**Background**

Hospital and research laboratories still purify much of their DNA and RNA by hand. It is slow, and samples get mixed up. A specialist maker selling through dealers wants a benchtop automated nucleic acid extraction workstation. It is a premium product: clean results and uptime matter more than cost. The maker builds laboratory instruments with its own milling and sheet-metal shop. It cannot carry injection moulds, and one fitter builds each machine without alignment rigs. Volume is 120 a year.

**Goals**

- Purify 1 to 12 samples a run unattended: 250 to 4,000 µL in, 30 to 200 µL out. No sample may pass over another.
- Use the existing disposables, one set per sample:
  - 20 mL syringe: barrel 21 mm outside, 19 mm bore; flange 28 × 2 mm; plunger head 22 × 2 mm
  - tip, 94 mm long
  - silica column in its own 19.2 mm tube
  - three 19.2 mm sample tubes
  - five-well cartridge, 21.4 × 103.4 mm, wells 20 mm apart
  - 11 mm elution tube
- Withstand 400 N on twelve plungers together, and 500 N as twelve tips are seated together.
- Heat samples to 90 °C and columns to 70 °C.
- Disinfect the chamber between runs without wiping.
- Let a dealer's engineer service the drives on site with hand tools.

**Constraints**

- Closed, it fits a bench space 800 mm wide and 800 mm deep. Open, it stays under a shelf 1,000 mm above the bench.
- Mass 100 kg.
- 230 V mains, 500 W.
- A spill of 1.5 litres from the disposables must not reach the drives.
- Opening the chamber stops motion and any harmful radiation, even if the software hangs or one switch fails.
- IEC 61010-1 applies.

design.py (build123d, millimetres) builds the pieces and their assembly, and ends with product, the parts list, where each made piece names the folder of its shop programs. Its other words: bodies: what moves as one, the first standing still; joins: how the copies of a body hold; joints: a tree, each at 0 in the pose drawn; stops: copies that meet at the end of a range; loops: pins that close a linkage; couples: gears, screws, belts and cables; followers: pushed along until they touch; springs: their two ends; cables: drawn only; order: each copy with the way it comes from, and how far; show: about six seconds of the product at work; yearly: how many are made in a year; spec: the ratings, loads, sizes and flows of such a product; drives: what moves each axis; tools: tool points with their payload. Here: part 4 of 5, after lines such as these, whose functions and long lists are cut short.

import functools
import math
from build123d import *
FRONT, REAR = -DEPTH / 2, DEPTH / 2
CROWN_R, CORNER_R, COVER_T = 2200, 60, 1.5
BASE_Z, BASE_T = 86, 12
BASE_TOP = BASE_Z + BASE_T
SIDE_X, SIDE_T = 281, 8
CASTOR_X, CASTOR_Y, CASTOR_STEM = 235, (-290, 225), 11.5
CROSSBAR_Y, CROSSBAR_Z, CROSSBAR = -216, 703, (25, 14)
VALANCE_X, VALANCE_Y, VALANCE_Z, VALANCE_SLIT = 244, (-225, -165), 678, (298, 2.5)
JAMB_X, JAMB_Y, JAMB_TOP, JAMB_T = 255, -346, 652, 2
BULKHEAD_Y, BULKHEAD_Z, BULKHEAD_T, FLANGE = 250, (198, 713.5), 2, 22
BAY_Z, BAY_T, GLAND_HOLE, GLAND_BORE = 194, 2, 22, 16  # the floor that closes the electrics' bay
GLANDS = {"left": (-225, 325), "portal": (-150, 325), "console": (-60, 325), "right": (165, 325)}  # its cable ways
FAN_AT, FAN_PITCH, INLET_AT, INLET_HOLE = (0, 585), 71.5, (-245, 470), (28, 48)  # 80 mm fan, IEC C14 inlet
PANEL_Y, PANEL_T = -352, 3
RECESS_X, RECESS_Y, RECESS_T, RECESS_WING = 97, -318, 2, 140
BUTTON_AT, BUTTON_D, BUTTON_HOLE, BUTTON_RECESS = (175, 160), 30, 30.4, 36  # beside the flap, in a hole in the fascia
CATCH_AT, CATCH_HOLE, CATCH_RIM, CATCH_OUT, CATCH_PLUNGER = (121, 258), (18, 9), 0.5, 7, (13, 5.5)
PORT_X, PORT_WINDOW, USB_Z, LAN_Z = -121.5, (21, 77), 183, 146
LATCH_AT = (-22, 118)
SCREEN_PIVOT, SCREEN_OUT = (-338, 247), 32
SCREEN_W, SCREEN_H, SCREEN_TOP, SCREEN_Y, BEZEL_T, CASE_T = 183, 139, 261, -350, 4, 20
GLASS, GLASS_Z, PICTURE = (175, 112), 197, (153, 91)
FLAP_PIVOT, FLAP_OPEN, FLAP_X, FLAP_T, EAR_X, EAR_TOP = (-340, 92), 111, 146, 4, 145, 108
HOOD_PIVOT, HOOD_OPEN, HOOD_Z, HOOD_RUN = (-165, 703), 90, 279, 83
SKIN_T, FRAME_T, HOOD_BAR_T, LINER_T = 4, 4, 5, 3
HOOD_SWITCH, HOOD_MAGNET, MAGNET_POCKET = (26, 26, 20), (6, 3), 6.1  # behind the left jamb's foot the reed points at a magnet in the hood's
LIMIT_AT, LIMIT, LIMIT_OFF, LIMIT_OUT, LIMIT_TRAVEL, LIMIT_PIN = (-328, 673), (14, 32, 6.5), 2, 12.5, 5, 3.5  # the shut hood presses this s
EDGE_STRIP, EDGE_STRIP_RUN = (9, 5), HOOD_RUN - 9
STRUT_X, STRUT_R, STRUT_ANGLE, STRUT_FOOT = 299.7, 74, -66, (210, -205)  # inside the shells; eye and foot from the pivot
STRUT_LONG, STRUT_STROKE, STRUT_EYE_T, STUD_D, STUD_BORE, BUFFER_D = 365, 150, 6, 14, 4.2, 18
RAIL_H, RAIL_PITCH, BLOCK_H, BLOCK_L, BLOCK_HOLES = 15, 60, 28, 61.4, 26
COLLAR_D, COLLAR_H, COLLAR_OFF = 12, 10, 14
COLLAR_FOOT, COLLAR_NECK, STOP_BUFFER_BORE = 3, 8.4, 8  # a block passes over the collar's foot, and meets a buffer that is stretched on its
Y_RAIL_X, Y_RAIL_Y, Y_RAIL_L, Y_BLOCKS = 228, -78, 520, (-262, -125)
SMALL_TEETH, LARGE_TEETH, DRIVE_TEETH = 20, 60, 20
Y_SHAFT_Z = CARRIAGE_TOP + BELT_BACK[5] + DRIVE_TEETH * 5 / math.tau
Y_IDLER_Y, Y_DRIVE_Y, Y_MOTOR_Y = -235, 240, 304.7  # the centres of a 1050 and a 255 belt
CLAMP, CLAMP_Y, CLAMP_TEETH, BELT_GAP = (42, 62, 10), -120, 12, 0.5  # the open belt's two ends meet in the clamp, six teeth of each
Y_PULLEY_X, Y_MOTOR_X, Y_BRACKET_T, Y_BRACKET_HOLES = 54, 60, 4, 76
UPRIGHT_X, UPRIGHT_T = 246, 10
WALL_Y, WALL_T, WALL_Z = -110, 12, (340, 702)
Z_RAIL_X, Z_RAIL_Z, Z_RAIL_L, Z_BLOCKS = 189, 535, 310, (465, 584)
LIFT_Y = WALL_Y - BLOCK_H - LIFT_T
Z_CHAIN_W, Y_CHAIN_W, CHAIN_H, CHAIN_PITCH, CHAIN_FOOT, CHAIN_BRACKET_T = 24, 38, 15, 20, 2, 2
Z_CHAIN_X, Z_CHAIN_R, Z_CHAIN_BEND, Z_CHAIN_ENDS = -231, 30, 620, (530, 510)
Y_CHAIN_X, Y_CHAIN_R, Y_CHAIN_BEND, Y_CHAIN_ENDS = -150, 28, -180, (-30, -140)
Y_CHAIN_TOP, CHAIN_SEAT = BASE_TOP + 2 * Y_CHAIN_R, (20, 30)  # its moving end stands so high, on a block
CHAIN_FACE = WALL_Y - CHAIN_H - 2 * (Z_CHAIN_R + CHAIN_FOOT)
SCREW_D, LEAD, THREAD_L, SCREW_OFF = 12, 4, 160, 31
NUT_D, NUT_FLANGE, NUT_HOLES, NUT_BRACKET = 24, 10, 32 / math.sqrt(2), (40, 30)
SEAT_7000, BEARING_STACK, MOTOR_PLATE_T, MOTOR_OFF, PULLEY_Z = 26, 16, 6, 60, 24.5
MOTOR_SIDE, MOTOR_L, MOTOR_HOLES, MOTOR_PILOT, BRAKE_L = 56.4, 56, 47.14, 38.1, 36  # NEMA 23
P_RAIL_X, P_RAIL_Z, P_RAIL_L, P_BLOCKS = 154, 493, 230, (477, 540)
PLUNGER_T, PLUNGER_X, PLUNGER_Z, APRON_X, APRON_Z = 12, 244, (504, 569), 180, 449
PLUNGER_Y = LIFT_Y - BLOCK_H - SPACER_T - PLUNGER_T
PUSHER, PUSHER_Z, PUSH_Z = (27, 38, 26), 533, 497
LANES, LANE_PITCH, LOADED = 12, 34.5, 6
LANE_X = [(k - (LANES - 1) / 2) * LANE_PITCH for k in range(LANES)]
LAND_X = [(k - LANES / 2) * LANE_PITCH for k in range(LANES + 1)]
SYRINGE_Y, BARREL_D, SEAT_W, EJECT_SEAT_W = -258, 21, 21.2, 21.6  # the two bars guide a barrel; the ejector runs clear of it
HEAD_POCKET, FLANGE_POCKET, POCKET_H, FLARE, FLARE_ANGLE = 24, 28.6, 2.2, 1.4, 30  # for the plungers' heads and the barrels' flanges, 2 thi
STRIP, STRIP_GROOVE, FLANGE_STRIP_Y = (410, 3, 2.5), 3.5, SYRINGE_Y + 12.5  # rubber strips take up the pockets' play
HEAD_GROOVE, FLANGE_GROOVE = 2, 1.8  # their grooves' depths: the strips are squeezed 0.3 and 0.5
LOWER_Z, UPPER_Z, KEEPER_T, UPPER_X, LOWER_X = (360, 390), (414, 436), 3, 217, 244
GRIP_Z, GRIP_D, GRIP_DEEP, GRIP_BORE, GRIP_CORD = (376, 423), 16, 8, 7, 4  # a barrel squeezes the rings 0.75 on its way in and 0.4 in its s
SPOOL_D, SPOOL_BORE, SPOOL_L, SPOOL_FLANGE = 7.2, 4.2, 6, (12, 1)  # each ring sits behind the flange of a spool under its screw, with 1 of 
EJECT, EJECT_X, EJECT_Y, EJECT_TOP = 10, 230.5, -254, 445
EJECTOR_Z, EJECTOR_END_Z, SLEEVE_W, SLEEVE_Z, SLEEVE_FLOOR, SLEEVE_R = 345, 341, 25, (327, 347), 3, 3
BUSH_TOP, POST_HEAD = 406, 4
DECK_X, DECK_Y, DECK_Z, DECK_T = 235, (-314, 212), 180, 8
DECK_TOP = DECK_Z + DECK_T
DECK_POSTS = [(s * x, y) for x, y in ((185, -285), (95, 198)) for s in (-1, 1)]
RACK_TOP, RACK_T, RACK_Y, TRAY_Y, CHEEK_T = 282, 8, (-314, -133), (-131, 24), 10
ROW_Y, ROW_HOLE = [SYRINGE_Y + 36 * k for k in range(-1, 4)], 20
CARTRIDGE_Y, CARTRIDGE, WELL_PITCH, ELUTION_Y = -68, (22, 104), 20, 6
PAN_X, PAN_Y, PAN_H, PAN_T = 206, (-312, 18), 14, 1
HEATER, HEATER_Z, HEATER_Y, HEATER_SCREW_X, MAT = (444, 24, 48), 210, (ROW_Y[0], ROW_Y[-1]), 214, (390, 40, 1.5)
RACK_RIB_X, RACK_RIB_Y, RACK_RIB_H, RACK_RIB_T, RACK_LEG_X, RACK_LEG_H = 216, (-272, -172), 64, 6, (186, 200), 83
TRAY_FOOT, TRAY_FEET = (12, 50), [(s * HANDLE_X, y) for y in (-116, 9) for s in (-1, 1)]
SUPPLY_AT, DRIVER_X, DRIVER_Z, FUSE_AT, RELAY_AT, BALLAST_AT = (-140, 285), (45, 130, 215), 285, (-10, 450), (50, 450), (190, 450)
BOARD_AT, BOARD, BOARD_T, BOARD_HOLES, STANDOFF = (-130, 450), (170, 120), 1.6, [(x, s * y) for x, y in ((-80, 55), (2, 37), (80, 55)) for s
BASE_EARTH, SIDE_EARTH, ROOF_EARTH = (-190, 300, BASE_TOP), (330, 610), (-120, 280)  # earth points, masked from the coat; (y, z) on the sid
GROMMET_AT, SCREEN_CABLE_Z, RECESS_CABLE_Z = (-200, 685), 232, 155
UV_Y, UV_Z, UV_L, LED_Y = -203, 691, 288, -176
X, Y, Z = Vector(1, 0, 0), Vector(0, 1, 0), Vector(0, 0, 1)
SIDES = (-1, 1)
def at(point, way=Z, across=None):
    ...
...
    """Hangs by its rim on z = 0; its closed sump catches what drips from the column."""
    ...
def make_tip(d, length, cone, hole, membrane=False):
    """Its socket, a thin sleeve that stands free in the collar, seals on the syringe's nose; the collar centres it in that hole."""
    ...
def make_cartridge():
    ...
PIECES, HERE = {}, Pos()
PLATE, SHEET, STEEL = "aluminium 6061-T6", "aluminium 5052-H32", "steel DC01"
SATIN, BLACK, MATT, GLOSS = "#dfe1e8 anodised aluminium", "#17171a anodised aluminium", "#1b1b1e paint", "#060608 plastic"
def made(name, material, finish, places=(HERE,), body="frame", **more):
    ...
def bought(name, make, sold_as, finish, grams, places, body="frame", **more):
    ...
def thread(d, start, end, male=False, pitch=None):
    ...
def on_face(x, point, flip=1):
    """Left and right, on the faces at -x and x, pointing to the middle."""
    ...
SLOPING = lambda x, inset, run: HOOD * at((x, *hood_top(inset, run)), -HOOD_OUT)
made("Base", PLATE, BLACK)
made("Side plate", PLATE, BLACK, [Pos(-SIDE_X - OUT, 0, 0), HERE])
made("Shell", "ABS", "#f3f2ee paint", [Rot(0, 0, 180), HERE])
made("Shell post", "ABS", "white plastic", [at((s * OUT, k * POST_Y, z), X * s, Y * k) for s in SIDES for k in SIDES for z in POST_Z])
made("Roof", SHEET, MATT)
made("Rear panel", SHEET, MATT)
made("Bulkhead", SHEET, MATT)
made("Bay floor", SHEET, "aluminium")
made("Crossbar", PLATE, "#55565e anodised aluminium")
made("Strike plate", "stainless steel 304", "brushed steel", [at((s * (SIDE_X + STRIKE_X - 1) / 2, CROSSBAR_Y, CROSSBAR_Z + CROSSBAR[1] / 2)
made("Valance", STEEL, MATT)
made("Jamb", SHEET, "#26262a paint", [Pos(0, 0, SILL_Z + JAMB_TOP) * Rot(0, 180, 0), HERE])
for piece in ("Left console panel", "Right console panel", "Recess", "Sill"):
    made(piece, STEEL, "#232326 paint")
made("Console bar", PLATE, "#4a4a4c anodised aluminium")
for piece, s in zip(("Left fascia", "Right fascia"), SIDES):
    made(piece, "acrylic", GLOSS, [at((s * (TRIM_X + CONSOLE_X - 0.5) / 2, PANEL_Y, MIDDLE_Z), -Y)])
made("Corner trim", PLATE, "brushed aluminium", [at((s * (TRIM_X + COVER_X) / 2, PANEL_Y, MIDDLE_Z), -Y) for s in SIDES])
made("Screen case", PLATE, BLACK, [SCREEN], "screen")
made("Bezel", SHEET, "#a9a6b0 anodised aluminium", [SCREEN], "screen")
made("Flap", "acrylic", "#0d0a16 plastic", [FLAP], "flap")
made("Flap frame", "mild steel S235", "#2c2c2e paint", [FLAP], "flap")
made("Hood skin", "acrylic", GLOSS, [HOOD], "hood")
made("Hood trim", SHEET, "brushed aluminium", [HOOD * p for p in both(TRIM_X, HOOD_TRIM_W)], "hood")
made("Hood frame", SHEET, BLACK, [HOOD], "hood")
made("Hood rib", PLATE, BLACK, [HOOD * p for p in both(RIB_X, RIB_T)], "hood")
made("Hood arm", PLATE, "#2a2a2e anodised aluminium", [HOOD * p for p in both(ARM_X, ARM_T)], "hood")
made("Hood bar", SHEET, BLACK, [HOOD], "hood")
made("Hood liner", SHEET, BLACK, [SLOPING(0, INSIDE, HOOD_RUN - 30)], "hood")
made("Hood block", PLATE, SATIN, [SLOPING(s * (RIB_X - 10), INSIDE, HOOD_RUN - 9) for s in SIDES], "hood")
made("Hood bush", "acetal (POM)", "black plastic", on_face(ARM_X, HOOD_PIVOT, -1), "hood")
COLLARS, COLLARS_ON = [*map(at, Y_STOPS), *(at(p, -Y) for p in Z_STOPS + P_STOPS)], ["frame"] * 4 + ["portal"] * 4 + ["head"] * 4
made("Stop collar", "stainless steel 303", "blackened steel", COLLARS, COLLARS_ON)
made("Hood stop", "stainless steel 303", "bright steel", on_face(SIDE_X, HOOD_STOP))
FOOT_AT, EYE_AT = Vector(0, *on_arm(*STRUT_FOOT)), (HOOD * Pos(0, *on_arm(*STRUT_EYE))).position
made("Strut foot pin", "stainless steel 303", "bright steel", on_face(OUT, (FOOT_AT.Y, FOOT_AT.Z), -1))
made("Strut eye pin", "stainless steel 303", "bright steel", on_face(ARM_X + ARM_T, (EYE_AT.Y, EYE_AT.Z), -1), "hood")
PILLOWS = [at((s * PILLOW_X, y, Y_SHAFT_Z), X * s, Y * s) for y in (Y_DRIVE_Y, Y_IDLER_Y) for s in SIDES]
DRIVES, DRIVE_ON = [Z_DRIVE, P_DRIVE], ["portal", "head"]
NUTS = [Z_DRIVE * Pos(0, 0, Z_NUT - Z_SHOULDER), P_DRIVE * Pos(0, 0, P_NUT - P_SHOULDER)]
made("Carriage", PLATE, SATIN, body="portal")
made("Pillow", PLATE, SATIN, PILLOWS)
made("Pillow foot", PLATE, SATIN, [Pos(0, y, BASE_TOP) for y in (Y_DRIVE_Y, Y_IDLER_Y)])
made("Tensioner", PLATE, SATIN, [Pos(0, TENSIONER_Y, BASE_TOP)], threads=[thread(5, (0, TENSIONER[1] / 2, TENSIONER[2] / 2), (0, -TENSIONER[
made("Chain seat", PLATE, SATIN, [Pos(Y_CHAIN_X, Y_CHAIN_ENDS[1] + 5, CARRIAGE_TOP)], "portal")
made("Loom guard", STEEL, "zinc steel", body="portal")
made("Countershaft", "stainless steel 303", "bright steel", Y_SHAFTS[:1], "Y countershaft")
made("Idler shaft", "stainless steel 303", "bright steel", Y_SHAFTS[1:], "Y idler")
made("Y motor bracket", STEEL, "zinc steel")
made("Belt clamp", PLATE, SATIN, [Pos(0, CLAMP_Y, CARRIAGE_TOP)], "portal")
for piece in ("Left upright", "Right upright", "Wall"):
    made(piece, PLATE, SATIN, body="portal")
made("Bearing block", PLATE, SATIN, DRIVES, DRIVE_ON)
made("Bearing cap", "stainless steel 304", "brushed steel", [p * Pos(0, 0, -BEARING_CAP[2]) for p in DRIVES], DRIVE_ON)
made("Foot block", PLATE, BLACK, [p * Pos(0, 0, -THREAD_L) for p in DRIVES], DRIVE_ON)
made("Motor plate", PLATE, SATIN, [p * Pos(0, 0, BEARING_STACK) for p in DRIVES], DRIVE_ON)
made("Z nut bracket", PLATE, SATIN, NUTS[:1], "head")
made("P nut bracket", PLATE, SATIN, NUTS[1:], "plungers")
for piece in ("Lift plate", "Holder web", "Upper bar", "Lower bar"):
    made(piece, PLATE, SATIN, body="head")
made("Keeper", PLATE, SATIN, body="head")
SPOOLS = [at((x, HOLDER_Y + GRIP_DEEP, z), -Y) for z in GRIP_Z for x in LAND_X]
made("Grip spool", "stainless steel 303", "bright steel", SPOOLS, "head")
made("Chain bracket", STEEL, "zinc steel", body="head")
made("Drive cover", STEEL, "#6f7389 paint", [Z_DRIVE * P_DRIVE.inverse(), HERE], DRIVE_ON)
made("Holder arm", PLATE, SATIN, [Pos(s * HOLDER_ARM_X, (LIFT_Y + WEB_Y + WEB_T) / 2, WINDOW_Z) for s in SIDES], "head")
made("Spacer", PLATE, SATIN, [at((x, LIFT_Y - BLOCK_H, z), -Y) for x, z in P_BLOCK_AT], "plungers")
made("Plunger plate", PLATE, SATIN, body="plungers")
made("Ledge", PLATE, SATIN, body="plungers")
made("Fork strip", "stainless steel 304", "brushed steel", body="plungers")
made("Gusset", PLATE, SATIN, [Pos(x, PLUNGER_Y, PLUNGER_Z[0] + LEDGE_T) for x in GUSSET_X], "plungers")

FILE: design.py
made("Pusher", PLATE, SATIN, [Pos(s * EJECT_X, PLUNGER_Y - PUSHER[1] / 2, PUSHER_Z) for s in SIDES], "plungers",
     threads=[thread(5, (0, EJECT_Y - PLUNGER_Y + PUSHER[1] / 2, -PUSHER[2] / 2), (0, EJECT_Y - PLUNGER_Y + PUSHER[1] / 2, thread_depth(SCREWS["push screws"]) - PUSHER[2] / 2))])
made("Ejector bar", PLATE, SATIN, body="ejector")
made("Sleeve", PLATE, SATIN, [Pos(x, SYRINGE_Y, SLEEVE_Z[0]) for x in LANE_X], "ejector")
made("Ejector post", "stainless steel 303", "bright steel", [Pos(s * EJECT_X, EJECT_Y, LOWER_Z[0]) for s in SIDES], "ejector")
made("Ejector bush", "phosphor bronze", "#b5a08a bronze", [Pos(s * EJECT_X, EJECT_Y, LOWER_Z[1]) for s in SIDES], "head")
made("Ejector spring", "stainless steel 304", "bright steel", [Pos(s * EJECT_X, EJECT_Y, BUSH_TOP) for s in SIDES], "head")
made("Deck", PLATE, BLACK)
made("Deck post", PLATE, "aluminium", [Pos(*p, BASE_TOP) for p in DECK_POSTS])
made("Cheek", PLATE, BLACK, [Pos(s * (DECK_X - CHEEK_T / 2), 0, 0) for s in SIDES])
made("Drip pan", "stainless steel 304", "brushed steel")
made("Pan end", "stainless steel 304", "brushed steel", [at((0, y, DECK_TOP), -Y) for y in (PAN_Y[0] + PAN_T, PAN_Y[1])])
made("Heater block", PLATE, BLACK, [Pos(0, HEATER_Y[0], HEATER_Z)])
made("Column block", PLATE, BLACK, [Pos(0, HEATER_Y[1], HEATER_Z)])
made("Insulator", "bakelite", "#5a3a22 plastic", [Pos(s * HEATER_SCREW_X, y, DECK_TOP) for y in HEATER_Y for s in SIDES])
made("Tube rack", PLATE, "#30323a anodised aluminium")
made("Rack rib", PLATE, BLACK, [Pos(0, y, RACK_TOP - RACK_T) for y in RACK_RIB_Y])
made("Cartridge tray", PLATE, BLACK)
made("Tray foot", PLATE, "aluminium", [Pos(*p, RACK_TOP - RACK_T - TRAY_FOOT[1]) for p in TRAY_FEET])
BOARD_PLACE = at((BOARD_AT[0], TRAY_FACE + STANDOFF, BOARD_AT[1]), Y, -X)
made("Controller board", "FR4", "green", [BOARD_PLACE])

# guides and drives
part = functools.partial
RAIL, BALL_SCREW = "profile rail and carriage 15, standard, 11.4 kN", "ball screw and nut 12 x 4, thread 160 long, 8.8 kN"
Z_CHAIN, Y_CHAIN = (f"energy chain {CHAIN_H} x {width} with end brackets and strain relief combs" for width in (Z_CHAIN_W, Y_CHAIN_W))
BRAKE_MOTOR = "NEMA stepper motor 23, 56 x 56, D shaft 8, 1.2 N m, 2.8 A, with power-off brake 24 V 1 N m and its varistor"
on_base = lambda s, y: at((s * Y_RAIL_X, y, BASE_TOP), Z, Y)
upright_on = lambda x, y, z: at((x, y, z), -Y, Z)
bought("Y rail", part(make_rail, Y_RAIL_L, "Y rail"), RAIL, "ground steel", 1.45 * Y_RAIL_L, [on_base(s, Y_RAIL_Y) for s in SIDES], material="bearing steel")
bought("Z rail", part(make_rail, Z_RAIL_L, "Z rail"), RAIL, "#6c7080 steel", 1.45 * Z_RAIL_L, [upright_on(s * Z_RAIL_X, WALL_Y, Z_RAIL_Z) for s in SIDES], "portal", material="bearing steel")
bought("P rail", part(make_rail, P_RAIL_L, "P rail"), RAIL, "#6c7080 steel", 1.45 * P_RAIL_L, [upright_on(s * P_RAIL_X, LIFT_Y, P_RAIL_Z) for s in SIDES], "head", material="bearing steel")
bought("Rail block", make_rail_block, RAIL, "ground steel", 180, [on_base(s, y) for s in SIDES for y in Y_BLOCKS] + [upright_on(s * Z_RAIL_X, WALL_Y, z) for s in SIDES for z in Z_BLOCKS] + [upright_on(x, LIFT_Y, z) for x, z in P_BLOCK_AT],
       ["portal"] * 4 + ["head"] * 4 + ["plungers"] * 4, material="bearing steel", threads=[thread(4, (*p, BLOCK_H), (*p, BLOCK_H - 5)) for p in square(BLOCK_HOLES)])
bought("Stop buffer", part(sleeve, COLLAR_D, STOP_BUFFER_BORE, COLLAR_H - COLLAR_FOOT), "polyurethane buffer sleeve 12 x 8, 7 long, 90 Shore A", "black rubber", 0.5,
       [p * Pos(0, 0, COLLAR_FOOT) for p in COLLARS], COLLARS_ON, material="rubber PU")
FLAT_OUT = Rot(0, 0, -90)  # flats and set screws face away from the plate
MOTORS = [at((Y_MOTOR_X, Y_MOTOR_Y, Y_SHAFT_Z), -X, Y), *(p * Pos(-MOTOR_OFF, 0, BEARING_STACK) for p in DRIVES)]
bought("Ball screw", make_ball_screw, BALL_SCREW, "bright steel", 160, [p * FLAT_OUT for p in DRIVES], ["Z screw", "P screw"], material="bearing steel",
       threads=[thread(SCREW_D, (0, 0, 0), (0, 0, -THREAD_L), True, LEAD), thread(10, (0, 0, PULLEY_Z), (0, 0, BEARING_STACK - 1), True, 1)])
bought("Ball nut", make_ball_nut, BALL_SCREW, "grey steel", 137, NUTS, ["head", "plungers"], material="bearing steel", threads=[thread(SCREW_D, (0, 0, -NUT_FLANGE), (0, 0, 30), pitch=LEAD)])
bought("Lock nut", make_lock_nut, "precision lock nut M10 x 1", "blackened steel", 8, [p * Pos(0, 0, BEARING_STACK) for p in DRIVES], ["Z screw", "P screw"], threads=[thread(10, (0, 0, 8), (0, 0, 0), pitch=1)])
STACKS = [p * Pos(0, 0, z) for p in DRIVES for z in (0, BEARING_STACK / 2)]
bought("Thrust bearing inner ring", part(sleeve, 15, 10, 8), "angular contact ball bearing 7000, 10 x 26 x 8", "ground steel", 6, STACKS, ["Z screw"] * 2 + ["P screw"] * 2)
bought("Thrust bearing outer ring", part(sleeve, 26, 15.1, 8), "angular contact ball bearing 7000, 10 x 26 x 8", "ground steel", 13, STACKS, ["portal"] * 2 + ["head"] * 2)
BEARINGS = PILLOWS + [p * Pos(0, 0, -THREAD_L - 7) for p in DRIVES]
bought("Bearing inner ring", part(sleeve, 12.5, 8, 7), "BEARING 608", "ground steel", 0, BEARINGS, ["Y countershaft"] * 2 + ["Y idler"] * 2 + ["Z screw", "P screw"])
bought("Bearing outer ring", part(sleeve, 22, 12.6, 7), "BEARING 608", "ground steel", 0, BEARINGS, ["frame"] * 4 + DRIVE_ON)
# With the hood open, the Y brake holds the portal with 188 N while syringes are pushed in or pulled out.
bought("Brake motor", part(make_motor, BRAKE_L), BRAKE_MOTOR, "black paint", 1044, MOTORS, ["frame", "portal", "head"])
bought("Brake motor shaft", make_motor_shaft, BRAKE_MOTOR, "ground steel", 16, [p * FLAT_OUT for p in MOTORS], ["Y rotor", "Z rotor", "P rotor"])
SMALL = [at((Y_PULLEY_X, Y_MOTOR_Y, Y_SHAFT_Z), -X, Z), *(p * Pos(x, 0, PULLEY_Z) * FLAT_OUT for p in DRIVES for x in (-MOTOR_OFF, 0))]
SMALL_ON = ["Y rotor", "Z rotor", "Z screw", "P rotor", "P screw"]
LARGE = [at((Y_PULLEY_X, Y_DRIVE_Y, Y_SHAFT_Z), -X, Z)]
WIDE = [at((belt_line(5), y, Y_SHAFT_Z), -X, Z) for y in (Y_DRIVE_Y, Y_IDLER_Y)]
for piece, pitch, teeth, bore, grams, places, body in (("Small pulley", 3, SMALL_TEETH, 8, 10, SMALL, SMALL_ON), ("Large pulley", 3, LARGE_TEETH, 8, 85, LARGE, "Y countershaft"), ("Y pulley", 5, DRIVE_TEETH, 10, 42, WIDE, ["Y countershaft", "Y idler"])):
    hub, hub_d = pulley_sizes(pitch)[:2]
    bought(piece, part(make_pulley, pitch, teeth, bore), f"timing pulley HTD {pitch}M, {teeth} teeth, bore {bore}", "aluminium", grams, places, body, material="aluminium 6061", threads=[thread(4, (hub_d / 2, 0, hub / 2), (bore / 2, 0, hub / 2))])

bought("Set screw", part(make_screw, "set", 4, 4), "ISO4026 M4x4", "blackened steel", 0, [p * at((7.5, 0, 3.75), X) for p in SMALL + LARGE] + [p * at((8.5, 0, 4), X) for p in WIDE], SMALL_ON + ["Y countershaft"] * 2 + ["Y idler"])
RUBBER = dict(material="rubber", flexible=True)
bought("Screw belt", part(make_belt, 3, 9, (SMALL_TEETH, SMALL_TEETH), MOTOR_OFF), "timing belt HTD 3M, 9 wide, 180 long", "black rubber", 4, [p * Pos(-MOTOR_OFF, 0, PULLEY_Z + belt_line(3)) for p in DRIVES], DRIVE_ON, **RUBBER)
bought("Reduction belt", part(make_belt, 3, 9, (LARGE_TEETH, SMALL_TEETH), Y_MOTOR_Y - Y_DRIVE_Y), "timing belt HTD 3M, 9 wide, 255 long", "black rubber", 6, [at((Y_PULLEY_X - belt_line(3), Y_DRIVE_Y, Y_SHAFT_Z), X)], **RUBBER)
bought("Y belt", part(make_belt, 5, 15, (DRIVE_TEETH, DRIVE_TEETH), Y_DRIVE_Y - Y_IDLER_Y, CLAMP_Y - Y_IDLER_Y), "open-ended timing belt HTD 5M, 15 wide, cut to 210 teeth, 1050 long", "black rubber", 60, [at((0, Y_IDLER_Y, Y_SHAFT_Z), X)], **RUBBER)
Z_CHAIN_Y, Y_CHAIN_Z = (WALL_Y + CHAIN_FACE) / 2, BASE_TOP + CHAIN_FOOT + CHAIN_H / 2 + Y_CHAIN_R
bought("Z chain", part(make_chain, Z_CHAIN_W, Z_CHAIN_R, *(Z_CHAIN_BEND - z for z in Z_CHAIN_ENDS)), Z_CHAIN, "#14161c plastic", 55, [at((Z_CHAIN_X, Z_CHAIN_Y, Z_CHAIN_BEND), X, Z)], "portal", material="PA6-GF30")
bought("Y chain", part(make_chain, Y_CHAIN_W, Y_CHAIN_R, *(y - Y_CHAIN_BEND for y in Y_CHAIN_ENDS)), Y_CHAIN, "#14161c plastic", 45, [at((Y_CHAIN_X, Y_CHAIN_BEND, Y_CHAIN_Z), -X, -Y)], material="PA6-GF30")
bought("Y chain end", part(make_chain_end, Y_CHAIN_W, "Y chain end"), Y_CHAIN, "#14161c plastic", 3, [at((Y_CHAIN_X, y, z), Z, Y) for y, z in zip(Y_CHAIN_ENDS, (BASE_TOP, Y_CHAIN_TOP))], ["frame", "portal"], material="PA6-GF30")
bought("Z chain end", part(make_chain_end, Z_CHAIN_W, "Z chain end"), Z_CHAIN, "#14161c plastic", 2.5, [at((Z_CHAIN_X, WALL_Y, Z_CHAIN_ENDS[0]), -Y, -Z), at((Z_CHAIN_X, CHAIN_FACE, Z_CHAIN_ENDS[1]), Y, -Z)], ["portal", "head"], material="PA6-GF30")
bought("Grip ring", make_grip_ring, f"ORING {GRIP_BORE}x{GRIP_CORD}", "#aeb2bc silicone", 0, [p * Pos(0, 0, SPOOL_L - SPOOL_FLANGE[1] - GRIP_CORD / 2) for p in SPOOLS], "head", material="silicone")
bought("Pressure strip", part(make_rubber_strip, *STRIP), "EPDM D profile 3 x 2.5, 50 Shore A, self-adhesive", "black rubber", 3,
       [at((0, SYRINGE_Y, PLUNGER_Z[0] + POCKET_H + HEAD_GROOVE), -Z), at((0, FLANGE_STRIP_Y, UPPER_Z[1] + FLANGE_GROOVE), -Z)], ["plungers", "head"], material="rubber EPDM")
bought("Thin nut", part(make_nut, 5, 8, 2.5), "ISO4035 M5", "bright steel", 0, [Pos(s * EJECT_X, EJECT_Y, PUSHER_Z + PUSHER[2] / 2) for s in SIDES] + [at(JACK_AT, Y)], ["plungers"] * 2 + ["frame"])

# hinges, struts and castors
STRUT, CASTOR, HINGE = f"gas spring with eyes 6/15, stroke {STRUT_STROKE}, length {STRUT_LONG}, 50 N, damped", "levelling castor 50 mm, M12 stem, 250 kg", "torque hinge, cartridge type, 6 mm knurled shaft, 1 N m"
# The struts hang rod down. They leave 1.9 N m to keep the hood shut, and lift it with 1.0 N m against its buffers.
STRUT_WAY, STRUT_OPEN = (FOOT_AT - EYE_AT).normalized(), (FOOT_AT - EYE_AT).length
bought("Strut tube", make_strut_tube, STRUT, "black paint", 90, [at(EYE_AT + X * s * STRUT_X, X, STRUT_WAY) for s in SIDES], ["left strut", "right strut"], material="mild steel S235")
bought("Strut rod", make_strut_rod, STRUT, "chrome", 46, [at(FOOT_AT + X * s * STRUT_X, X, STRUT_WAY) for s in SIDES], ["left strut rod", "right strut rod"], material="steel C35")
for piece, d, length, m, reach, places, body in (("Hood pivot", 8, 8, 6, 8, on_face(SIDE_X, HOOD_PIVOT), "frame"), ("Flap pivot", 6, 3, 5, 8, on_face(EAR_X + 0.5, FLAP_PIVOT), "frame")):
    bought(piece, part(make_shoulder_screw, d, length, m, reach), f"shoulder screw {d} x {length}, M{m}, with locking patch", "bright steel", 0, places, body, material="stainless steel 303", threads=[thread(m, (0, 0, 0), (0, 0, -reach), True)])
bought("Washer", part(sleeve, 9, 4.3, WASHER_T), "ISO7089 M4", "bright steel", 0, [place for p in (FOOT_AT, EYE_AT) for place in on_face(STUD_END, (p.Y, p.Z), -1)], ["frame"] * 2 + ["hood"] * 2)
bought("Hood buffer", part(sleeve, BUFFER_D, COLLAR_D - 0.4, COLLAR_H - 1), "rubber buffer sleeve for a 12 pin, 18 x 9, 60 Shore A", "black rubber", 1.5, on_face(SIDE_X, HOOD_STOP), material="rubber NBR")
bought("Hood seal", make_hood_seal, "EPDM sponge hollow D profile 12 x 12, wall 1.5, self-adhesive", "#3c3d44 rubber", 11, [at((0, CROSSBAR_Y, CROSSBAR_Z + CROSSBAR[1] / 2), -Y)], material="rubber EPDM")
bought("Edge strip", part(make_rubber_strip, 2 * VALANCE_X - 2, *EDGE_STRIP), "EPDM D profile 9 x 5, self-adhesive", "#3c3d44 rubber", 12, [SLOPING(0, INSIDE + LINER_T, EDGE_STRIP_RUN)], "hood", material="rubber EPDM")
bought("Hood edge", make_hood_edge, "EPDM edge profile 8 x 11, for 4 mm sheet, 50 Shore A", "#3c3d44 rubber", 45, [HOOD], "hood", material="rubber EPDM")
bought("Screen hinge", make_screen_hinge, HINGE, "zinc steel", 12, [at((s * (RECESS_X + RECESS_T), *SCREEN_PIVOT), X * s) for s in SIDES], material="zinc")
bought("Screen hinge shaft", make_screen_hinge_shaft, HINGE, "bright steel", 6, [at((s * (RECESS_X + RECESS_T), *SCREEN_PIVOT), X * s) for s in SIDES], "screen", material="steel C45")
CASTORS = [Pos(s * CASTOR_X, y, 0) * Rot(0, 0, 55) for s in SIDES for y in CASTOR_Y]
bought("Castor", make_castor, CASTOR, "#e6e3da paint", 520, CASTORS, material="aluminium A380", threads=[thread(12, (0, 0, BASE_Z), (0, 0, BASE_Z + CASTOR_STEM), True)])
bought("Castor pad", make_castor_pad, CASTOR, "black rubber", 90, CASTORS, material="rubber NBR")
bought("Castor thumbwheel", make_castor_thumbwheel, CASTOR, "#3a1410 plastic", 20, CASTORS, material="PA6")
bought("Castor wheel", make_castor_wheel, CASTOR, "black plastic", 70, CASTORS, material="PA6")

# electrics
on_tray = lambda x, z: at((x, TRAY_FACE, z), Y, -X)
DISPLAY, BUTTON = "touch display module 7 inch, 800 x 480, 24 V 5 W, serial", "panel push button 30 mm, latching, two poles, lit 24 V, 5 A"
SCREEN_FACE = SCREEN * at((0, SCREEN_Y + BEZEL_T, GLASS_Z), -Y)
bought("Display", make_display, DISPLAY, "#2b2e3a plastic", 240, [SCREEN_FACE], "screen", material="glass")
bought("Picture", make_picture, DISPLAY, "#f4f8fa plastic", 10, [SCREEN_FACE * Pos(0, 0, BEZEL_T)], "screen", material="glass")
bought("Power button", make_button, BUTTON, "bright steel", 45, [at((BUTTON_AT[0], PANEL_Y, BUTTON_AT[1]), -Y)], threads=[thread(BUTTON_D, (0, 0, 0), (0, 0, -26), True, 1)])
bought("Button nut", part(make_nut, BUTTON_D, 35, 4), "panel nut M30 x 1", "nickel", 11, [at((BUTTON_AT[0], PANEL_Y + PANEL_T, BUTTON_AT[1]), Y)], material="brass C360", threads=[thread(BUTTON_D, (0, 0, 4), (0, 0, 0), pitch=1)])
bought("Button lens", make_button_lens, BUTTON, "#ffc766 plastic", 2, [at((BUTTON_AT[0], PANEL_Y, BUTTON_AT[1]), -Y)], "button")
LATCH, LATCH_PLACE = "push-to-open magnetic latch, snap-in, 18 x 9, 10 N", [at((CATCH_AT[0], PANEL_Y, CATCH_AT[1]), -Y)]
bought("Flap catch", make_flap_catch, LATCH, "black plastic", 5, LATCH_PLACE, material="PA6")
bought("Catch plunger", make_catch_plunger, LATCH, "bright steel", 4, LATCH_PLACE, "catch", material="PA6")
bought("Screen catch", part(make_snap_in, CATCH_HOLE, 2, RECESS_Y - SCREEN_Y - BEZEL_T - CASE_T, RECESS_T, 12), "screen stop buffer, snap-in, 18 x 9", "grey plastic", 3, [at((LATCH_AT[0], RECESS_Y, LATCH_AT[1]), -Y)], material="PA6")
bought("USB socket", part(make_snap_in, (9, 18), 1, 2, RECESS_T, 22, (5, 12.5)), "USB A panel socket, snap-in, 5 V", "#2f7fc4 plastic", 8, [at((PORT_X, PANEL_Y + PANEL_T, USB_Z), -Y)], material="PBT-GF30")
bought("Network socket", part(make_snap_in, (15, 17), 1, 2, RECESS_T, 24, (9, 12)), "RJ45 serial-to-Ethernet panel socket, snap-in, 5 V", "black plastic", 10, [at((PORT_X, PANEL_Y + PANEL_T, LAN_Z), -Y)], material="PBT-GF30")
bought("Mains inlet", part(make_snap_in, INLET_HOLE, 2, 2, COVER_T, 45, (20, 26)), "IEC appliance inlet with switch, fuse and filter, C14, 250 V 10 A, fuse T6.3 A, snap-in", "black plastic", 90, [at((INLET_AT[0], REAR, INLET_AT[1]), Y)], material="PA6-GF30 V0")
bought("Power supply", part(make_cased, "Power supply", (230, 127, 41), 0, [(100, 0, 14, 90)]), "enclosed power supply 100 to 240 V in, 24 V 500 W, 21 A, with remote on/off input", "aluminium", 1300, [on_tray(*SUPPLY_AT)], threads=[thread(4, (*p, 0), (*p, 5)) for p in square(150, other=50)])
bought("Stepper driver", part(make_cased, "Stepper driver", (76, 120, 34), 8, [(0, -30, 34, 12), (0, 30, 34, 12)]), "stepper driver 24 V 4.2 A, step and direction", "black paint", 230, [on_tray(x, DRIVER_Z) for x in DRIVER_X])
bought("Drive fuse", part(make_cased, "Drive fuse", (20, 70, 22), 10, [(0, -17, 10, 10), (0, 17, 10, 10)]), "fuse holder for surface mounting, with a 10 A blade fuse, 32 V", "black plastic", 25, [on_tray(*FUSE_AT)], material="PA6-GF30 V0")
bought("Safety relay", part(make_cased, "Safety relay", (44, 78, 50), 10, [(0, -18, 36, 10), (0, 18, 36, 10)]), "safety relay 24 V with coil diode, four force-guided contacts 16 A", "#d8b020 plastic", 150, [on_tray(*RELAY_AT)])
bought("Ballast", part(make_cased, "Ballast", (40, 118, 24), 10, [(0, -38, 24, 10), (0, 38, 24, 10)]), "electronic ballast 24 V for an 8 W T5 tube", "white plastic", 80, [on_tray(*BALLAST_AT)])
bought("Standoff", part(sleeve, CLINCH[3][0], 3, STANDOFF + BULKHEAD_T), "STANDOFF M3x12", "zinc steel", 0, [on_tray(*p) * Pos(0, 0, -BULKHEAD_T) for p in BOARD_POSTS])
STUDS = [at(*stud[1:]) for stud in EARTH_STUDS]
EARTH_SEATS = [p * Pos(0, 0, 1) for p in STUDS] + [at(BASE_EARTH, Z, -X)] + [at((s * SIDE_X, *SIDE_EARTH), X * -s, -Y) for s in SIDES]
bought("Earth lug", make_earth_lug, "ring terminal M4", "tin", 1, [p * Pos(0, 0, 0.5) for p in EARTH_SEATS], material="copper")
bought("Toothed washer", part(sleeve, 8, 4.3, 0.5), "toothed lock washer DIN 6797 M4", "zinc steel", 0.12, EARTH_SEATS, material="spring steel")
bought("Earth stud", make_weld_stud, "weld stud M4 x 10, ISO 13918 PT, AlMg3", "aluminium", 0.4, STUDS, material=SHEET, threads=[thread(4, (0, 0, 2), (0, 0, 10), True)])
bought("Nut", part(make_nut, 4, 7, 3.2), "ISO4032 M4", "bright steel", 0, [p * Pos(0, 0, 1.5) for p in EARTH_SEATS[:len(STUDS)]])
bought("Fan", make_fan, "axial fan 80 x 80 x 25, 24 V 2 W, with tapped corners", "black plastic", 85, [at((FAN_AT[0], REAR - COVER_T, FAN_AT[1]), -Y)], threads=[thread(4, (*p, 0), (*p, 25)) for p in square(FAN_PITCH)])
bought("Grommet", part(make_grommet, 18, 12), "rubber grommet for an 18 hole in 2 mm sheet, bore 12", "black rubber", 1.5, [at((GROMMET_AT[0], BULKHEAD_Y, GROMMET_AT[1]), Y), at((0, RECESS_Y, RECESS_CABLE_Z), Y)], material="rubber")
bought("Floor grommet", part(make_grommet, GLAND_HOLE, GLAND_BORE), "rubber grommet for a 22 hole in 2 mm sheet, bore 16", "black rubber", 2, [Pos(*p, BAY_Z) for p in GLANDS.values()], material="rubber")
bought("Home sensor", part(make_small, "Home sensor", (20, 10, 10)), "inductive proximity sensor 24 V, NPN open collector, 2.5 mm, side sensing", "#202226 plastic", 10, [at(Y_HOME, Z, Y), at(Z_HOME, -Y, Z), at(P_HOME, -Y, Z)], ["frame", "portal", "head"])
bought("Tray sensor", make_tray_sensor, "photoelectric sensor 24 V, background suppression, 2 to 20 mm, NPN open collector", "#202226 plastic", 25, [at((-UPRIGHT_X, *TRAY_SENSOR_AT), X)], "portal")
bought("Hood switch", part(make_small, "Hood switch", HOOD_SWITCH), "magnetic reed safety switch, end sensing, closes at 2 mT, opens at 1 mT, 24 V 0.5 A", "grey plastic", 22, [at((JAMB_T - SIDE_X, *HOOD_SWITCH_AT), X)])
bought("Hood magnet", make_magnet, "MAGNET 6x3", "nickel", 0, [HOOD * at(MAGNET_AT, -Y)], "hood")
LIMIT_SWITCH, LIMIT_PLACE = "door switch with sprung plunger, gold contacts, travel 5, 2 N, 24 V 0.1 A", at((-SIDE_X, *LIMIT_AT), X)
LIMIT_MOUTH = LIMIT_PLACE * at((LIMIT_OFF, LIMIT[1] / 2, LIMIT[2] / 2), Y)
bought("Limit switch", make_limit_switch, LIMIT_SWITCH, "grey plastic", 7, [LIMIT_PLACE], material="PBT-GF30")
bought("Limit plunger", make_limit_plunger, LIMIT_SWITCH, "#55565e plastic", 0.3, [LIMIT_MOUTH], "limit plunger", material="acetal (POM)")
LAMP = "ultraviolet lamp T5 8 W, 280 to 320 nm, with G5 holders"
bought("Ultraviolet tube", part(turned, (0, 0), (8, 0), (8, UV_L), (0, UV_L)), LAMP, "#dfe6f5 plastic", 25, [at((-UV_L / 2, UV_Y, UV_Z), X)], material="glass")
bought("Lamp holder", make_lamp_holder, LAMP, "white plastic", 8, [Pos(s * UV_L / 2, UV_Y, CROSSBAR_Z - COVER_T) * Rot(0, 0, 90 - s * 90) for s in SIDES], material="PC V0")
bought("White lamp", part(make_small, "White lamp", (400, 14, 4)), "LED light bar, white, 24 V 6 W", "white plastic", 45, [at((0, LED_Y, CROSSBAR_Z - COVER_T), -Z)], material="aluminium 6063-T6")
bought("Heater mat", part(make_small, "Heater mat", MAT), "silicone heater mat 24 V 80 W, self-adhesive, with thermistor, thermostat and thermal fuse", "#b8452a silicone", 40, [at((0, y + HEATER[1] / 2, HEATER_Z + HEATER[2] / 2), Y) for y in HEATER_Y], material="silicone")

# consumables in the six left lanes
SYRINGE, PP = "disposable syringe 20 mL with a tip nose", dict(material="PP", prop=True)
lanes = lambda y, z=RACK_TOP: [Pos(x, y, z) for x in LANE_X[:LOADED]]
bought("Syringe barrel", make_syringe_barrel, SYRINGE, "#d9d8de plastic", 7, lanes(SYRINGE_Y, 0), "head", **PP)
bought("Syringe plunger", make_syringe_plunger, SYRINGE, "#e2e2e8 plastic", 6, lanes(SYRINGE_Y, 0), "plungers", **PP)
bought("Syringe piston", make_syringe_piston, SYRINGE, "#efe9d6 rubber", 2, lanes(SYRINGE_Y, 0), "plungers", material="TPE", prop=True)
bought("Sample tube", part(make_tube, TUBE_D, TUBE_L, 5, POINT), "sample tube 10 mL", "#c9ccd6 plastic", 4, lanes(ROW_Y[0], HEATED_Z) + lanes(ROW_Y[2]) + lanes(ROW_Y[3]), **PP)
bought("Tip", part(make_tip, TIP_D, TIP_L, 1.5, ROW_HOLE), "pipette tip 5 mL", "#c9ccd6 plastic", 4, lanes(ROW_Y[1]), **PP)
bought("Drying tube", make_drying_tube, "disposable collection tube for the column, 19 x 70", "#c9ccd6 plastic", 2, lanes(ROW_Y[4]), **PP)
bought("Column", part(make_tip, COLUMN_D, COLUMN_L, POINT, TUBE_D - 2 * DRYING_WALL, True), "extraction column with silica membrane", "#3f8f94 plastic", 4, lanes(ROW_Y[4], RACK_TOP + DRYING_RIM), **PP)
bought("Cartridge", make_cartridge, "reagent cartridge, five wells", "#c9ccd6 plastic", 35, lanes(CARTRIDGE_Y), **PP)
bought("Elution tube", part(make_tube, 11, 38, 2, 2), "microtube 1.5 mL", "#c9ccd6 plastic", 1, lanes(ELUTION_Y), **PP)


def fastener(name, make, sold_as, finish, places, body):
    """Adds copies of a standard part, and gives their names."""
    if name not in PIECES:
        bought(name, make, sold_as, finish, 0, [], [])
    piece = PIECES[name]
    piece["places"] += places
    piece["body"] += [body] * len(places)
    return [f"{name}-{k + 1}" for k in range(len(piece["places"]))][-len(places):]

for row in SCREWS.values():
    kind, d, length, spots = row["kind"], row["d"], row["length"], row["spots"]
    if kind:
        row["copies"] = fastener(row["piece"], part(make_screw, kind, d, length), f"{STANDARD[kind]} M{d}x{length}", "bright steel", [at(p + w * (row["sunk"] - row["lift"]), -w) for p, w in spots], row["body"])
    if kind and row["clinch"]:
        row["nuts"] = fastener(f"Clinch nut M{d}", part(make_clinch_nut, d), f"CLINCH M{d}", "zinc steel", [at(p + w * (row["grip"] + row["thru"]), w) for p, w in spots], row["body"])
for row in PINS.values():
    length = row["length"]
    row["copies"] = fastener("Dowel" if length == 16 else "Short dowel", part(make_dowel, length), f"ISO2338 {PIN_D}x{length}", "bright steel", [at(p - w * row["proud"], w) for p, w in row["spots"]], row["body"])


def copies(name):
    shape = PIECES[name]["make"]()
    return [place * shape for place in PIECES[name]["places"]]


if __name__ == "__main__":
    assembly = Compound(children=[
        *copies("Base"),  # Base
        *copies("Side plate"),  # Side plate
        *copies("Shell"),  # Shell
        *copies("Shell post"),  # Shell post
        *copies("Roof"),  # Roof
        *copies("Rear panel"),  # Rear panel
        *copies("Bulkhead"),  # Bulkhead
        *copies("Bay floor"),  # Bay floor
        *copies("Crossbar"),  # Crossbar
        *copies("Strike plate"),  # Strike plate
        *copies("Valance"),  # Valance
        *copies("Jamb"),  # Jamb
        *copies("Left console panel"),  # Left console panel
        *copies("Right console panel"),  # Right console panel
        *copies("Recess"),  # Recess
        *copies("Sill"),  # Sill
        *copies("Console bar"),  # Console bar
        *copies("Left fascia"),  # Left fascia
        *copies("Right fascia"),  # Right fascia
        *copies("Corner trim"),  # Corner trim
        *copies("Screen case"),  # Screen case
        *copies("Bezel"),  # Bezel
        *copies("Flap"),  # Flap
        *copies("Flap frame"),  # Flap frame
        *copies("Hood skin"),  # Hood skin
        *copies("Hood trim"),  # Hood trim
        *copies("Hood frame"),  # Hood frame
        *copies("Hood rib"),  # Hood rib
        *copies("Hood arm"),  # Hood arm
        *copies("Hood bar"),  # Hood bar
        *copies("Hood liner"),  # Hood liner
        *copies("Hood block"),  # Hood block
        *copies("Hood bush"),  # Hood bush
        *copies("Stop collar"),  # Stop collar
        *copies("Hood stop"),  # Hood stop
        *copies("Strut foot pin"),  # Strut foot pin
        *copies("Strut eye pin"),  # Strut eye pin
        *copies("Carriage"),  # Carriage
        *copies("Pillow"),  # Pillow
        *copies("Pillow foot"),  # Pillow foot
        *copies("Tensioner"),  # Tensioner
        *copies("Chain seat"),  # Chain seat
        *copies("Loom guard"),  # Loom guard
        *copies("Countershaft"),  # Countershaft
        *copies("Idler shaft"),  # Idler shaft
        *copies("Y motor bracket"),  # Y motor bracket
        *copies("Belt clamp"),  # Belt clamp
        *copies("Left upright"),  # Left upright
        *copies("Right upright"),  # Right upright
        *copies("Wall"),  # Wall
        *copies("Bearing block"),  # Bearing block
        *copies("Bearing cap"),  # Bearing cap
        *copies("Foot block"),  # Foot block
        *copies("Motor plate"),  # Motor plate
        *copies("Z nut bracket"),  # Z nut bracket
        *copies("P nut bracket"),  # P nut bracket
        *copies("Lift plate"),  # Lift plate
        *copies("Holder web"),  # Holder web
        *copies("Upper bar"),  # Upper bar
        *copies("Lower bar"),  # Lower bar
        *copies("Keeper"),  # Keeper
        *copies("Grip spool"),  # Grip spool
        *copies("Chain bracket"),  # Chain bracket
        *copies("Drive cover"),  # Drive cover
        *copies("Holder arm"),  # Holder arm
        *copies("Spacer"),  # Spacer
        *copies("Plunger plate"),  # Plunger plate
        *copies("Ledge"),  # Ledge
        *copies("Fork strip"),  # Fork strip
        *copies("Gusset"),  # Gusset
        *copies("Pusher"),  # Pusher
        *copies("Ejector bar"),  # Ejector bar
        *copies("Sleeve"),  # Sleeve
        *copies("Ejector post"),  # Ejector post
        *copies("Ejector bush"),  # Ejector bush
        *copies("Ejector spring"),  # Ejector spring
        *copies("Deck"),  # Deck
        *copies("Deck post"),  # Deck post
        *copies("Cheek"),  # Cheek
        *copies("Drip pan"),  # Drip pan
        *copies("Pan end"),  # Pan end
        *copies("Heater block"),  # Heater block
        *copies("Column block"),  # Column block
        *copies("Insulator"),  # Insulator
        *copies("Tube rack"),  # Tube rack
        *copies("Rack rib"),  # Rack rib
        *copies("Cartridge tray"),  # Cartridge tray
        *copies("Tray foot"),  # Tray foot
        *copies("Controller board"),  # Controller board
        *copies("Y rail"),  # Y rail
        *copies("Z rail"),  # Z rail
        *copies("P rail"),  # P rail
        *copies("Rail block"),  # Rail block
        *copies("Stop buffer"),  # Stop buffer
        *copies("Ball screw"),  # Ball screw
        *copies("Ball nut"),  # Ball nut
        *copies("Lock nut"),  # Lock nut
        *copies("Thrust bearing inner ring"),  # Thrust bearing inner ring
        *copies("Thrust bearing outer ring"),  # Thrust bearing outer ring
        *copies("Bearing inner ring"),  # Bearing inner ring
        *copies("Bearing outer ring"),  # Bearing outer ring
        *copies("Brake motor"),  # Brake motor
        *copies("Brake motor shaft"),  # Brake motor shaft
        *copies("Small pulley"),  # Small pulley
        *copies("Large pulley"),  # Large pulley
        *copies("Y pulley"),  # Y pulley
        *copies("Set screw"),  # Set screw
        *copies("Screw belt"),  # Screw belt
        *copies("Reduction belt"),  # Reduction belt
        *copies("Y belt"),  # Y belt
        *copies("Z chain"),  # Z chain
        *copies("Y chain"),  # Y chain
        *copies("Y chain end"),  # Y chain end
        *copies("Z chain end"),  # Z chain end
        *copies("Grip ring"),  # Grip ring
        *copies("Pressure strip"),  # Pressure strip
        *copies("Thin nut"),  # Thin nut
        *copies("Strut tube"),  # Strut tube
        *copies("Strut rod"),  # Strut rod
        *copies("Hood pivot"),  # Hood pivot
        *copies("Flap pivot"),  # Flap pivot
        *copies("Washer"),  # Washer
        *copies("Hood buffer"),  # Hood buffer
        *copies("Hood seal"),  # Hood seal
        *copies("Edge strip"),  # Edge strip
        *copies("Hood edge"),  # Hood edge
        *copies("Screen hinge"),  # Screen hinge
        *copies("Screen hinge shaft"),  # Screen hinge shaft
        *copies("Castor"),  # Castor
        *copies("Castor pad"),  # Castor pad
        *copies("Castor thumbwheel"),  # Castor thumbwheel
        *copies("Castor wheel"),  # Castor wheel
        *copies("Display"),  # Display
        *copies("Picture"),  # Picture
        *copies("Power button"),  # Power button
        *copies("Button nut"),  # Button nut
        *copies("Button lens"),  # Button lens
        *copies("Flap catch"),  # Flap catch
        *copies("Catch plunger"),  # Catch plunger
        *copies("Screen catch"),  # Screen catch
        *copies("USB socket"),  # USB socket
        *copies("Network socket"),  # Network socket
        *copies("Mains inlet"),  # Mains inlet
        *copies("Power supply"),  # Power supply
        *copies("Stepper driver"),  # Stepper driver
        *copies("Drive fuse"),  # Drive fuse
        *copies("Safety relay"),  # Safety relay
        *copies("Ballast"),  # Ballast
        *copies("Standoff"),  # Standoff
        *copies("Earth lug"),  # Earth lug
        *copies("Toothed washer"),  # Toothed washer
        *copies("Earth stud"),  # Earth stud
        *copies("Nut"),  # Nut
        *copies("Fan"),  # Fan
        *copies("Grommet"),  # Grommet
        *copies("Floor grommet"),  # Floor grommet
        *copies("Home sensor"),  # Home sensor
        *copies("Tray sensor"),  # Tray sensor
        *copies("Hood switch"),  # Hood switch
        *copies("Hood magnet"),  # Hood magnet
        *copies("Limit switch"),  # Limit switch
        *copies("Limit plunger"),  # Limit plunger
        *copies("Ultraviolet tube"),  # Ultraviolet tube
        *copies("Lamp holder"),  # Lamp holder
        *copies("White lamp"),  # White lamp
        *copies("Heater mat"),  # Heater mat
        *copies("Syringe barrel"),  # Syringe barrel
        *copies("Syringe plunger"),  # Syringe plunger
        *copies("Syringe piston"),  # Syringe piston
        *copies("Sample tube"),  # Sample tube
        *copies("Tip"),  # Tip
        *copies("Drying tube"),  # Drying tube
        *copies("Column"),  # Column
        *copies("Cartridge"),  # Cartridge
        *copies("Elution tube"),  # Elution tube
        *copies("Cap screw M5x20"),  # Cap screw M5x20
        *copies("Cap screw M4x20"),  # Cap screw M4x20
        *copies("Flat screw M3x10"),  # Flat screw M3x10
        *copies("Button screw M4x8"),  # Button screw M4x8
        *copies("Cap screw M3x12"),  # Cap screw M3x12
        *copies("Button screw M3x8"),  # Button screw M3x8
        *copies("Clinch nut M3"),  # Clinch nut M3
        *copies("Button screw M4x12"),  # Button screw M4x12
        *copies("Clinch nut M4"),  # Clinch nut M4
        *copies("Cap screw M4x14"),  # Cap screw M4x14
        *copies("Cap screw M3x6"),  # Cap screw M3x6
        *copies("Button screw M4x10"),  # Button screw M4x10
        *copies("Button screw M3x6"),  # Button screw M3x6
        *copies("Cap screw M4x6"),  # Cap screw M4x6
        *copies("Cap screw M4x25"),  # Cap screw M4x25
        *copies("Cap screw M4x30"),  # Cap screw M4x30
        *copies("Cap screw M5x16"),  # Cap screw M5x16
        *copies("Cap screw M3x25"),  # Cap screw M3x25
        *copies("Cap screw M3x8"),  # Cap screw M3x8
        *copies("Cap screw M4x16"),  # Cap screw M4x16
        *copies("Cap screw M3x16"),  # Cap screw M3x16
        *copies("Cap screw M5x30"),  # Cap screw M5x30
        *copies("Cap screw M5x12"),  # Cap screw M5x12
        *copies("Cap screw M4x10"),  # Cap screw M4x10
        *copies("Flat screw M3x8"),  # Flat screw M3x8
        *copies("Flat screw M3x25"),  # Flat screw M3x25
        *copies("Flat screw M5x25"),  # Flat screw M5x25
        *copies("Cap screw M5x25"),  # Cap screw M5x25
        *copies("Flat screw M3x6"),  # Flat screw M3x6
        *copies("Cap screw M4x12"),  # Cap screw M4x12
        *copies("Cap screw M5x60"),  # Cap screw M5x60
        *copies("Cap screw M5x55"),  # Cap screw M5x55
        *copies("Flat screw M4x20"),  # Flat screw M4x20
        *copies("Button screw M3x20"),  # Button screw M3x20
        *copies("Cap screw M3x40"),  # Cap screw M3x40
        *copies("Hex screw M5x55"),  # Hex screw M5x55
        *copies("Button screw M4x30"),  # Button screw M4x30
        *copies("Flat screw M5x20"),  # Flat screw M5x20
        *copies("Cap screw M4x50"),  # Cap screw M4x50
        *copies("Flat screw M3x16"),  # Flat screw M3x16
        *copies("Button screw M4x6"),  # Button screw M4x6
        *copies("Short dowel"),  # Short dowel
        *copies("Dowel"),  # Dowel
    ])


# ---------------------------------------------------------------- product
def named(name, *numbers):
    return [f"{name}-{k}" for k in numbers or range(1, len(PIECES[name]["places"]) + 1)]


def put(what, way=None, travel=60, **more):
    what = named(what) if isinstance(what, str) and what in PIECES else [what] if isinstance(what, str) else what
    return [{"put": what, **({"from": way, "travel": travel} if way else {}), **more}]


def sides(name, way=1, travel=60, first=1):
    """The left and the right copy, each from its own side, or with way = -1 from the middle."""
    return [step for k, s in enumerate(SIDES) for step in put(named(name, first + k), X * (s * way), travel)]


def drive(*sets, travel=0):
    steps = []
    for row in map(SCREWS.get, sets):
        ways = {}
        for copy, (_, w) in zip(row["copies"], row["spots"]):
            ways.setdefault(tuple(round(-v, 5) + 0 for v in w), []).append(copy)
        steps += [{"put": group, "from": list(way), "travel": travel or row["length"] + row["sunk"] + 2} for way, group in ways.items()]
    return steps


def clinch(*sets):
    return [step for row in map(SCREWS.get, sets) for nut, (_, w) in zip(row["nuts"], row["spots"]) for step in put(nut, w, 6)]


def press(*sets):
    return [step for row in map(PINS.get, sets) for step in put(row["copies"], -row["spots"][0][1], row["length"] + 2)]


def earth(panel):
    """The earth studs of that panel, each with its washer, lug and nut."""
    return [step for k, (on_panel, _, way, _) in enumerate(EARTH_STUDS, 1) if on_panel == panel for piece in ("Earth stud", "Toothed washer", "Earth lug", "Nut") for step in put(f"{piece}-{k}", way, 12)]


def lug(k, way):
    """The washer and the lug under the k-th earth screw."""
    return [step for piece in ("Toothed washer", "Earth lug") for step in put(f"{piece}-{len(STUDS) + k}", way, 10)]


def group(name, steps, way=None, travel=60, **more):
    return [{"group": name, "steps": steps}, *put("@" + name, way, travel, **more)]


def bearing(kind, k):
    return [f"{kind} inner ring-{k}", f"{kind} outer ring-{k}"]


def y_shaft_steps(k, shaft):
    steps = put(shaft) + put(f"Y pulley-{k}", -X, 60) + put(f"Set screw-{6 + k}", Z, 12)
    for n, s in zip((2 * k - 1, 2 * k), SIDES):
        steps += put(bearing("Bearing", n), X * s, 50) + put(f"Pillow-{n}", X * s, 50)
    return steps + put(f"Pillow foot-{k}", -Z, 20) + drive(("drive pillows", "idler pillows")[k - 1])


def screw_drive_steps(k, axis, out):
    """The ball screw drive on its plate; out: away from that plate."""
    motor = [f"Brake motor-{k + 1}", f"Brake motor shaft-{k + 1}"]
    head = put(f"Bearing block-{k}") + put(f"Motor plate-{k}", Z, 20) + drive(f"{axis} motor plate") + put(bearing("Thrust bearing", 2 * k), -Z, 30) + put(bearing("Thrust bearing", 2 * k - 1), -Z, 30)
    head += put(f"Bearing cap-{k}", -Z, 10) + drive(f"{axis} bearing cap") + put(motor, -Z, 60) + drive(f"{axis} motor")
    screw = [f"Ball screw-{k}", f"Ball nut-{k}"]
    steps = group(f"{axis} drive head", head, out, 100) + drive(f"{axis} bearing block")
    steps += put(screw, -Z, 260) + drive("Z nut") if axis == "Z" else group("P screw", put(screw) + put("P nut bracket", Z, 140) + drive("P nut"), -Z, 260)
    steps += put(f"Lock nut-{k}", Z, 40) + put(bearing("Bearing", 4 + k), -Z, 30) + put(f"Foot block-{k}", -Z, 40) + drive(f"{axis} foot block")
    steps += put(named("Small pulley", 2 * k, 2 * k + 1), Z, 30) + put(named("Set screw", 2 * k, 2 * k + 1), out, 12) + put(f"Screw belt-{k}", in_place="wound")
    return steps + put(f"Drive cover-{k}", Z, 50) + drive(f"{axis} cover")


def grip_steps(row):
    """Each ring is pushed over its spool's plain end, and both go into the counterbore."""
    first = row * len(LAND_X) + 1
    return [step for k in range(first, first + len(LAND_X)) for step in group(f"grip {k}", put(f"Grip spool-{k}") + put(f"Grip ring-{k}", Y, 8), -Y, 12)]


def guide_steps(axis, first, out, along):
    return (press(f"{axis} rail") + put(f"{axis} rail", out, 30) + drive(f"{axis} rails") + put(named("Rail block", first, first + 2), -along, 200) + put(named("Rail block", first + 1, first + 3), along, 360)
            + put(named("Stop collar", *range(first, first + 4)), out, 20) + drive(f"{axis} stops") + put(named("Stop buffer", *range(first, first + 4)), out, 20)
            + put(f"Home sensor-{first // 4 + 1}", out, 20) + drive(f"{axis} home"))


HOOD_IN = (HOOD * Pos(Y)).position - HOOD.position  # square to the open hood's front, into it
TOP_IN = HOOD.position - (HOOD * Pos(HOOD_OUT)).position
SCREEN_OUTWARD, FLAP_OUTWARD = ((p * Pos(-Y)).position - p.position for p in (SCREEN, FLAP))

plunger_steps = (put("Plunger plate") + press("P nut bracket") + put("Ledge", -Y, 20) + drive("ledge") + put("Pressure strip-1", -Z, 10) + put("Gusset", -Y, 50) + drive("gussets") + put("Fork strip", -Z, 20) + drive("gusset feet", "fork strip")
                 + put("Pusher", -Y, 20) + drive("pushers") + drive("push screws") + put(named("Thin nut", 1, 2), Z, 15))
lift_steps = (put("Lift plate") + press("Z blocks", "holder arms") + put("Z nut bracket", Y, 30) + drive("Z nut bracket") + guide_steps("P", 9, -Y, Z) + put("Holder arm", -Y, 30) + drive("holder arms") + press("holder web")
              + group("chain bracket", put("Chain bracket") + clinch("Z chain head"), -X, 20) + drive("chain bracket") + put("Z chain end-2", Y, 20) + drive("Z chain head") + screw_drive_steps(2, "P", -Y))
ejector_steps = put("Ejector bar") + put("Sleeve", -Z, 20) + drive("sleeves")
lower_steps = put("Lower bar") + put("Ejector bush", Z, 40) + put("Ejector spring", Z, 40) + put("Ejector post", Z, 90) + group("ejector", ejector_steps, -Z, 30) + drive("ejector posts")
portal_steps = (put("Wall") + press("Left wall", "Right wall") + guide_steps("Z", 5, -Y, Z) + put("Z chain end-1", -Y, 20) + drive("Z chain foot") + group("lift plate", lift_steps, -Y, 120) + drive("Z blocks") + screw_drive_steps(1, "Z", Y)
                + put("Spacer", -Y, 40) + drive("spacers") + group("holder web", put("Holder web") + press("Lower bar", "Upper bar"), -Y, 30) + drive("holder web")
                + group("lower bar", lower_steps, -Y, 40) + grip_steps(0) + drive("Lower bar")
                + group("upper bar", put("Upper bar") + group("keeper", put("Keeper") + put("Pressure strip-2", -Z, 10), Z, 20) + drive("keeper"), -Y, 40) + grip_steps(1) + drive("Upper bar")
                + group("plunger plate", plunger_steps, -Y, 80) + drive("plunger plate", "P nut bracket") + put("Z chain", Z, 100)
                + put("Left upright", -X, 30) + drive("Left wall") + put("Tray sensor", -Y, 120) + drive("tray sensor") + put("Right upright", X, 30) + drive("Right wall")
                + put("Loom guard", Y, 80) + drive("loom guard") + press("Left upright", "Right upright") + group("carriage", put("Carriage") + press("Y blocks"), -Z, 30) + drive("Left upright", "Right upright")
                + put("Chain seat", Z, 20) + put("Y chain end-2", Z, 20) + drive("Y chain head"))
heater_steps = lambda k, piece: group(f"heater {k}", put(piece) + put(f"Heater mat-{k}", Y, 10), Z, 40) + drive(piece)
deck_steps = (put("Deck") + press("cheeks") + put(named("Deck post", 1, 2), -Z, 20) + drive("deck front") + put("Insulator", Z, 30) + heater_steps(1, "Heater block") + heater_steps(2, "Column block")
              + put("Cheek", Z, 30) + drive("cheeks") + press("rack") + group("pan", put("Drip pan") + put("Pan end-1", -Y, 10) + put("Pan end-2", Y, 10), path=[[0, 185, 0], [0, 0, 100]])
              + group("tray", put("Cartridge tray") + put("Tray foot", -Z, 10) + drive("tray feet"), Z, 60) + put("Cartridge", Z, 75) + put("Elution tube", Z, 45)
              + group("rack", put("Tube rack") + put("Rack rib", -Z, 10) + drive("rack ribs"), Z, 90) + put("Sample tube", Z, 75) + put("Tip", Z, 90) + put("Drying tube", Z, 75) + put("Column", Z, 75))
jamb_steps = lambda k: put(f"Jamb-{k}") + clinch("jambs")[3 * k - 3:3 * k]
tray_steps = (put("Bulkhead") + earth("Bulkhead") + clinch("bulkhead", "bay floor", "drivers", "fuse", "relay", "ballast") + put("Standoff", -Y, 15) + put("Grommet-1", Y, 12)
              + put("Power supply", Y, 20) + drive("supply") + put("Stepper driver", Y, 20) + drive("drivers") + put("Safety relay", Y, 20) + drive("relay")
              + put("Drive fuse", Y, 20) + drive("fuse") + put("Ballast", Y, 20) + drive("ballast") + put("Controller board", Y, 20) + drive("board")
              + group("bay floor", put("Bay floor") + put("Floor grommet", Z, 12), -Z, 30) + drive("bay floor"))
lamp_steps = (put("Crossbar") + put("Strike plate", -Y, 10) + drive("strike plates") + group("valance", put("Valance") + clinch("white lamp"), -Z, 20) + drive("valance") + put("White lamp", -Z, 30) + drive("white lamp")
              + put(["Ultraviolet tube-1", *named("Lamp holder")], -Z, 40) + drive("ultraviolet lamp"))
screen_steps = put("Screen case") + put(["Display-1", "Picture-1"], SCREEN_OUTWARD, 30) + put("Bezel", SCREEN_OUTWARD, 10)
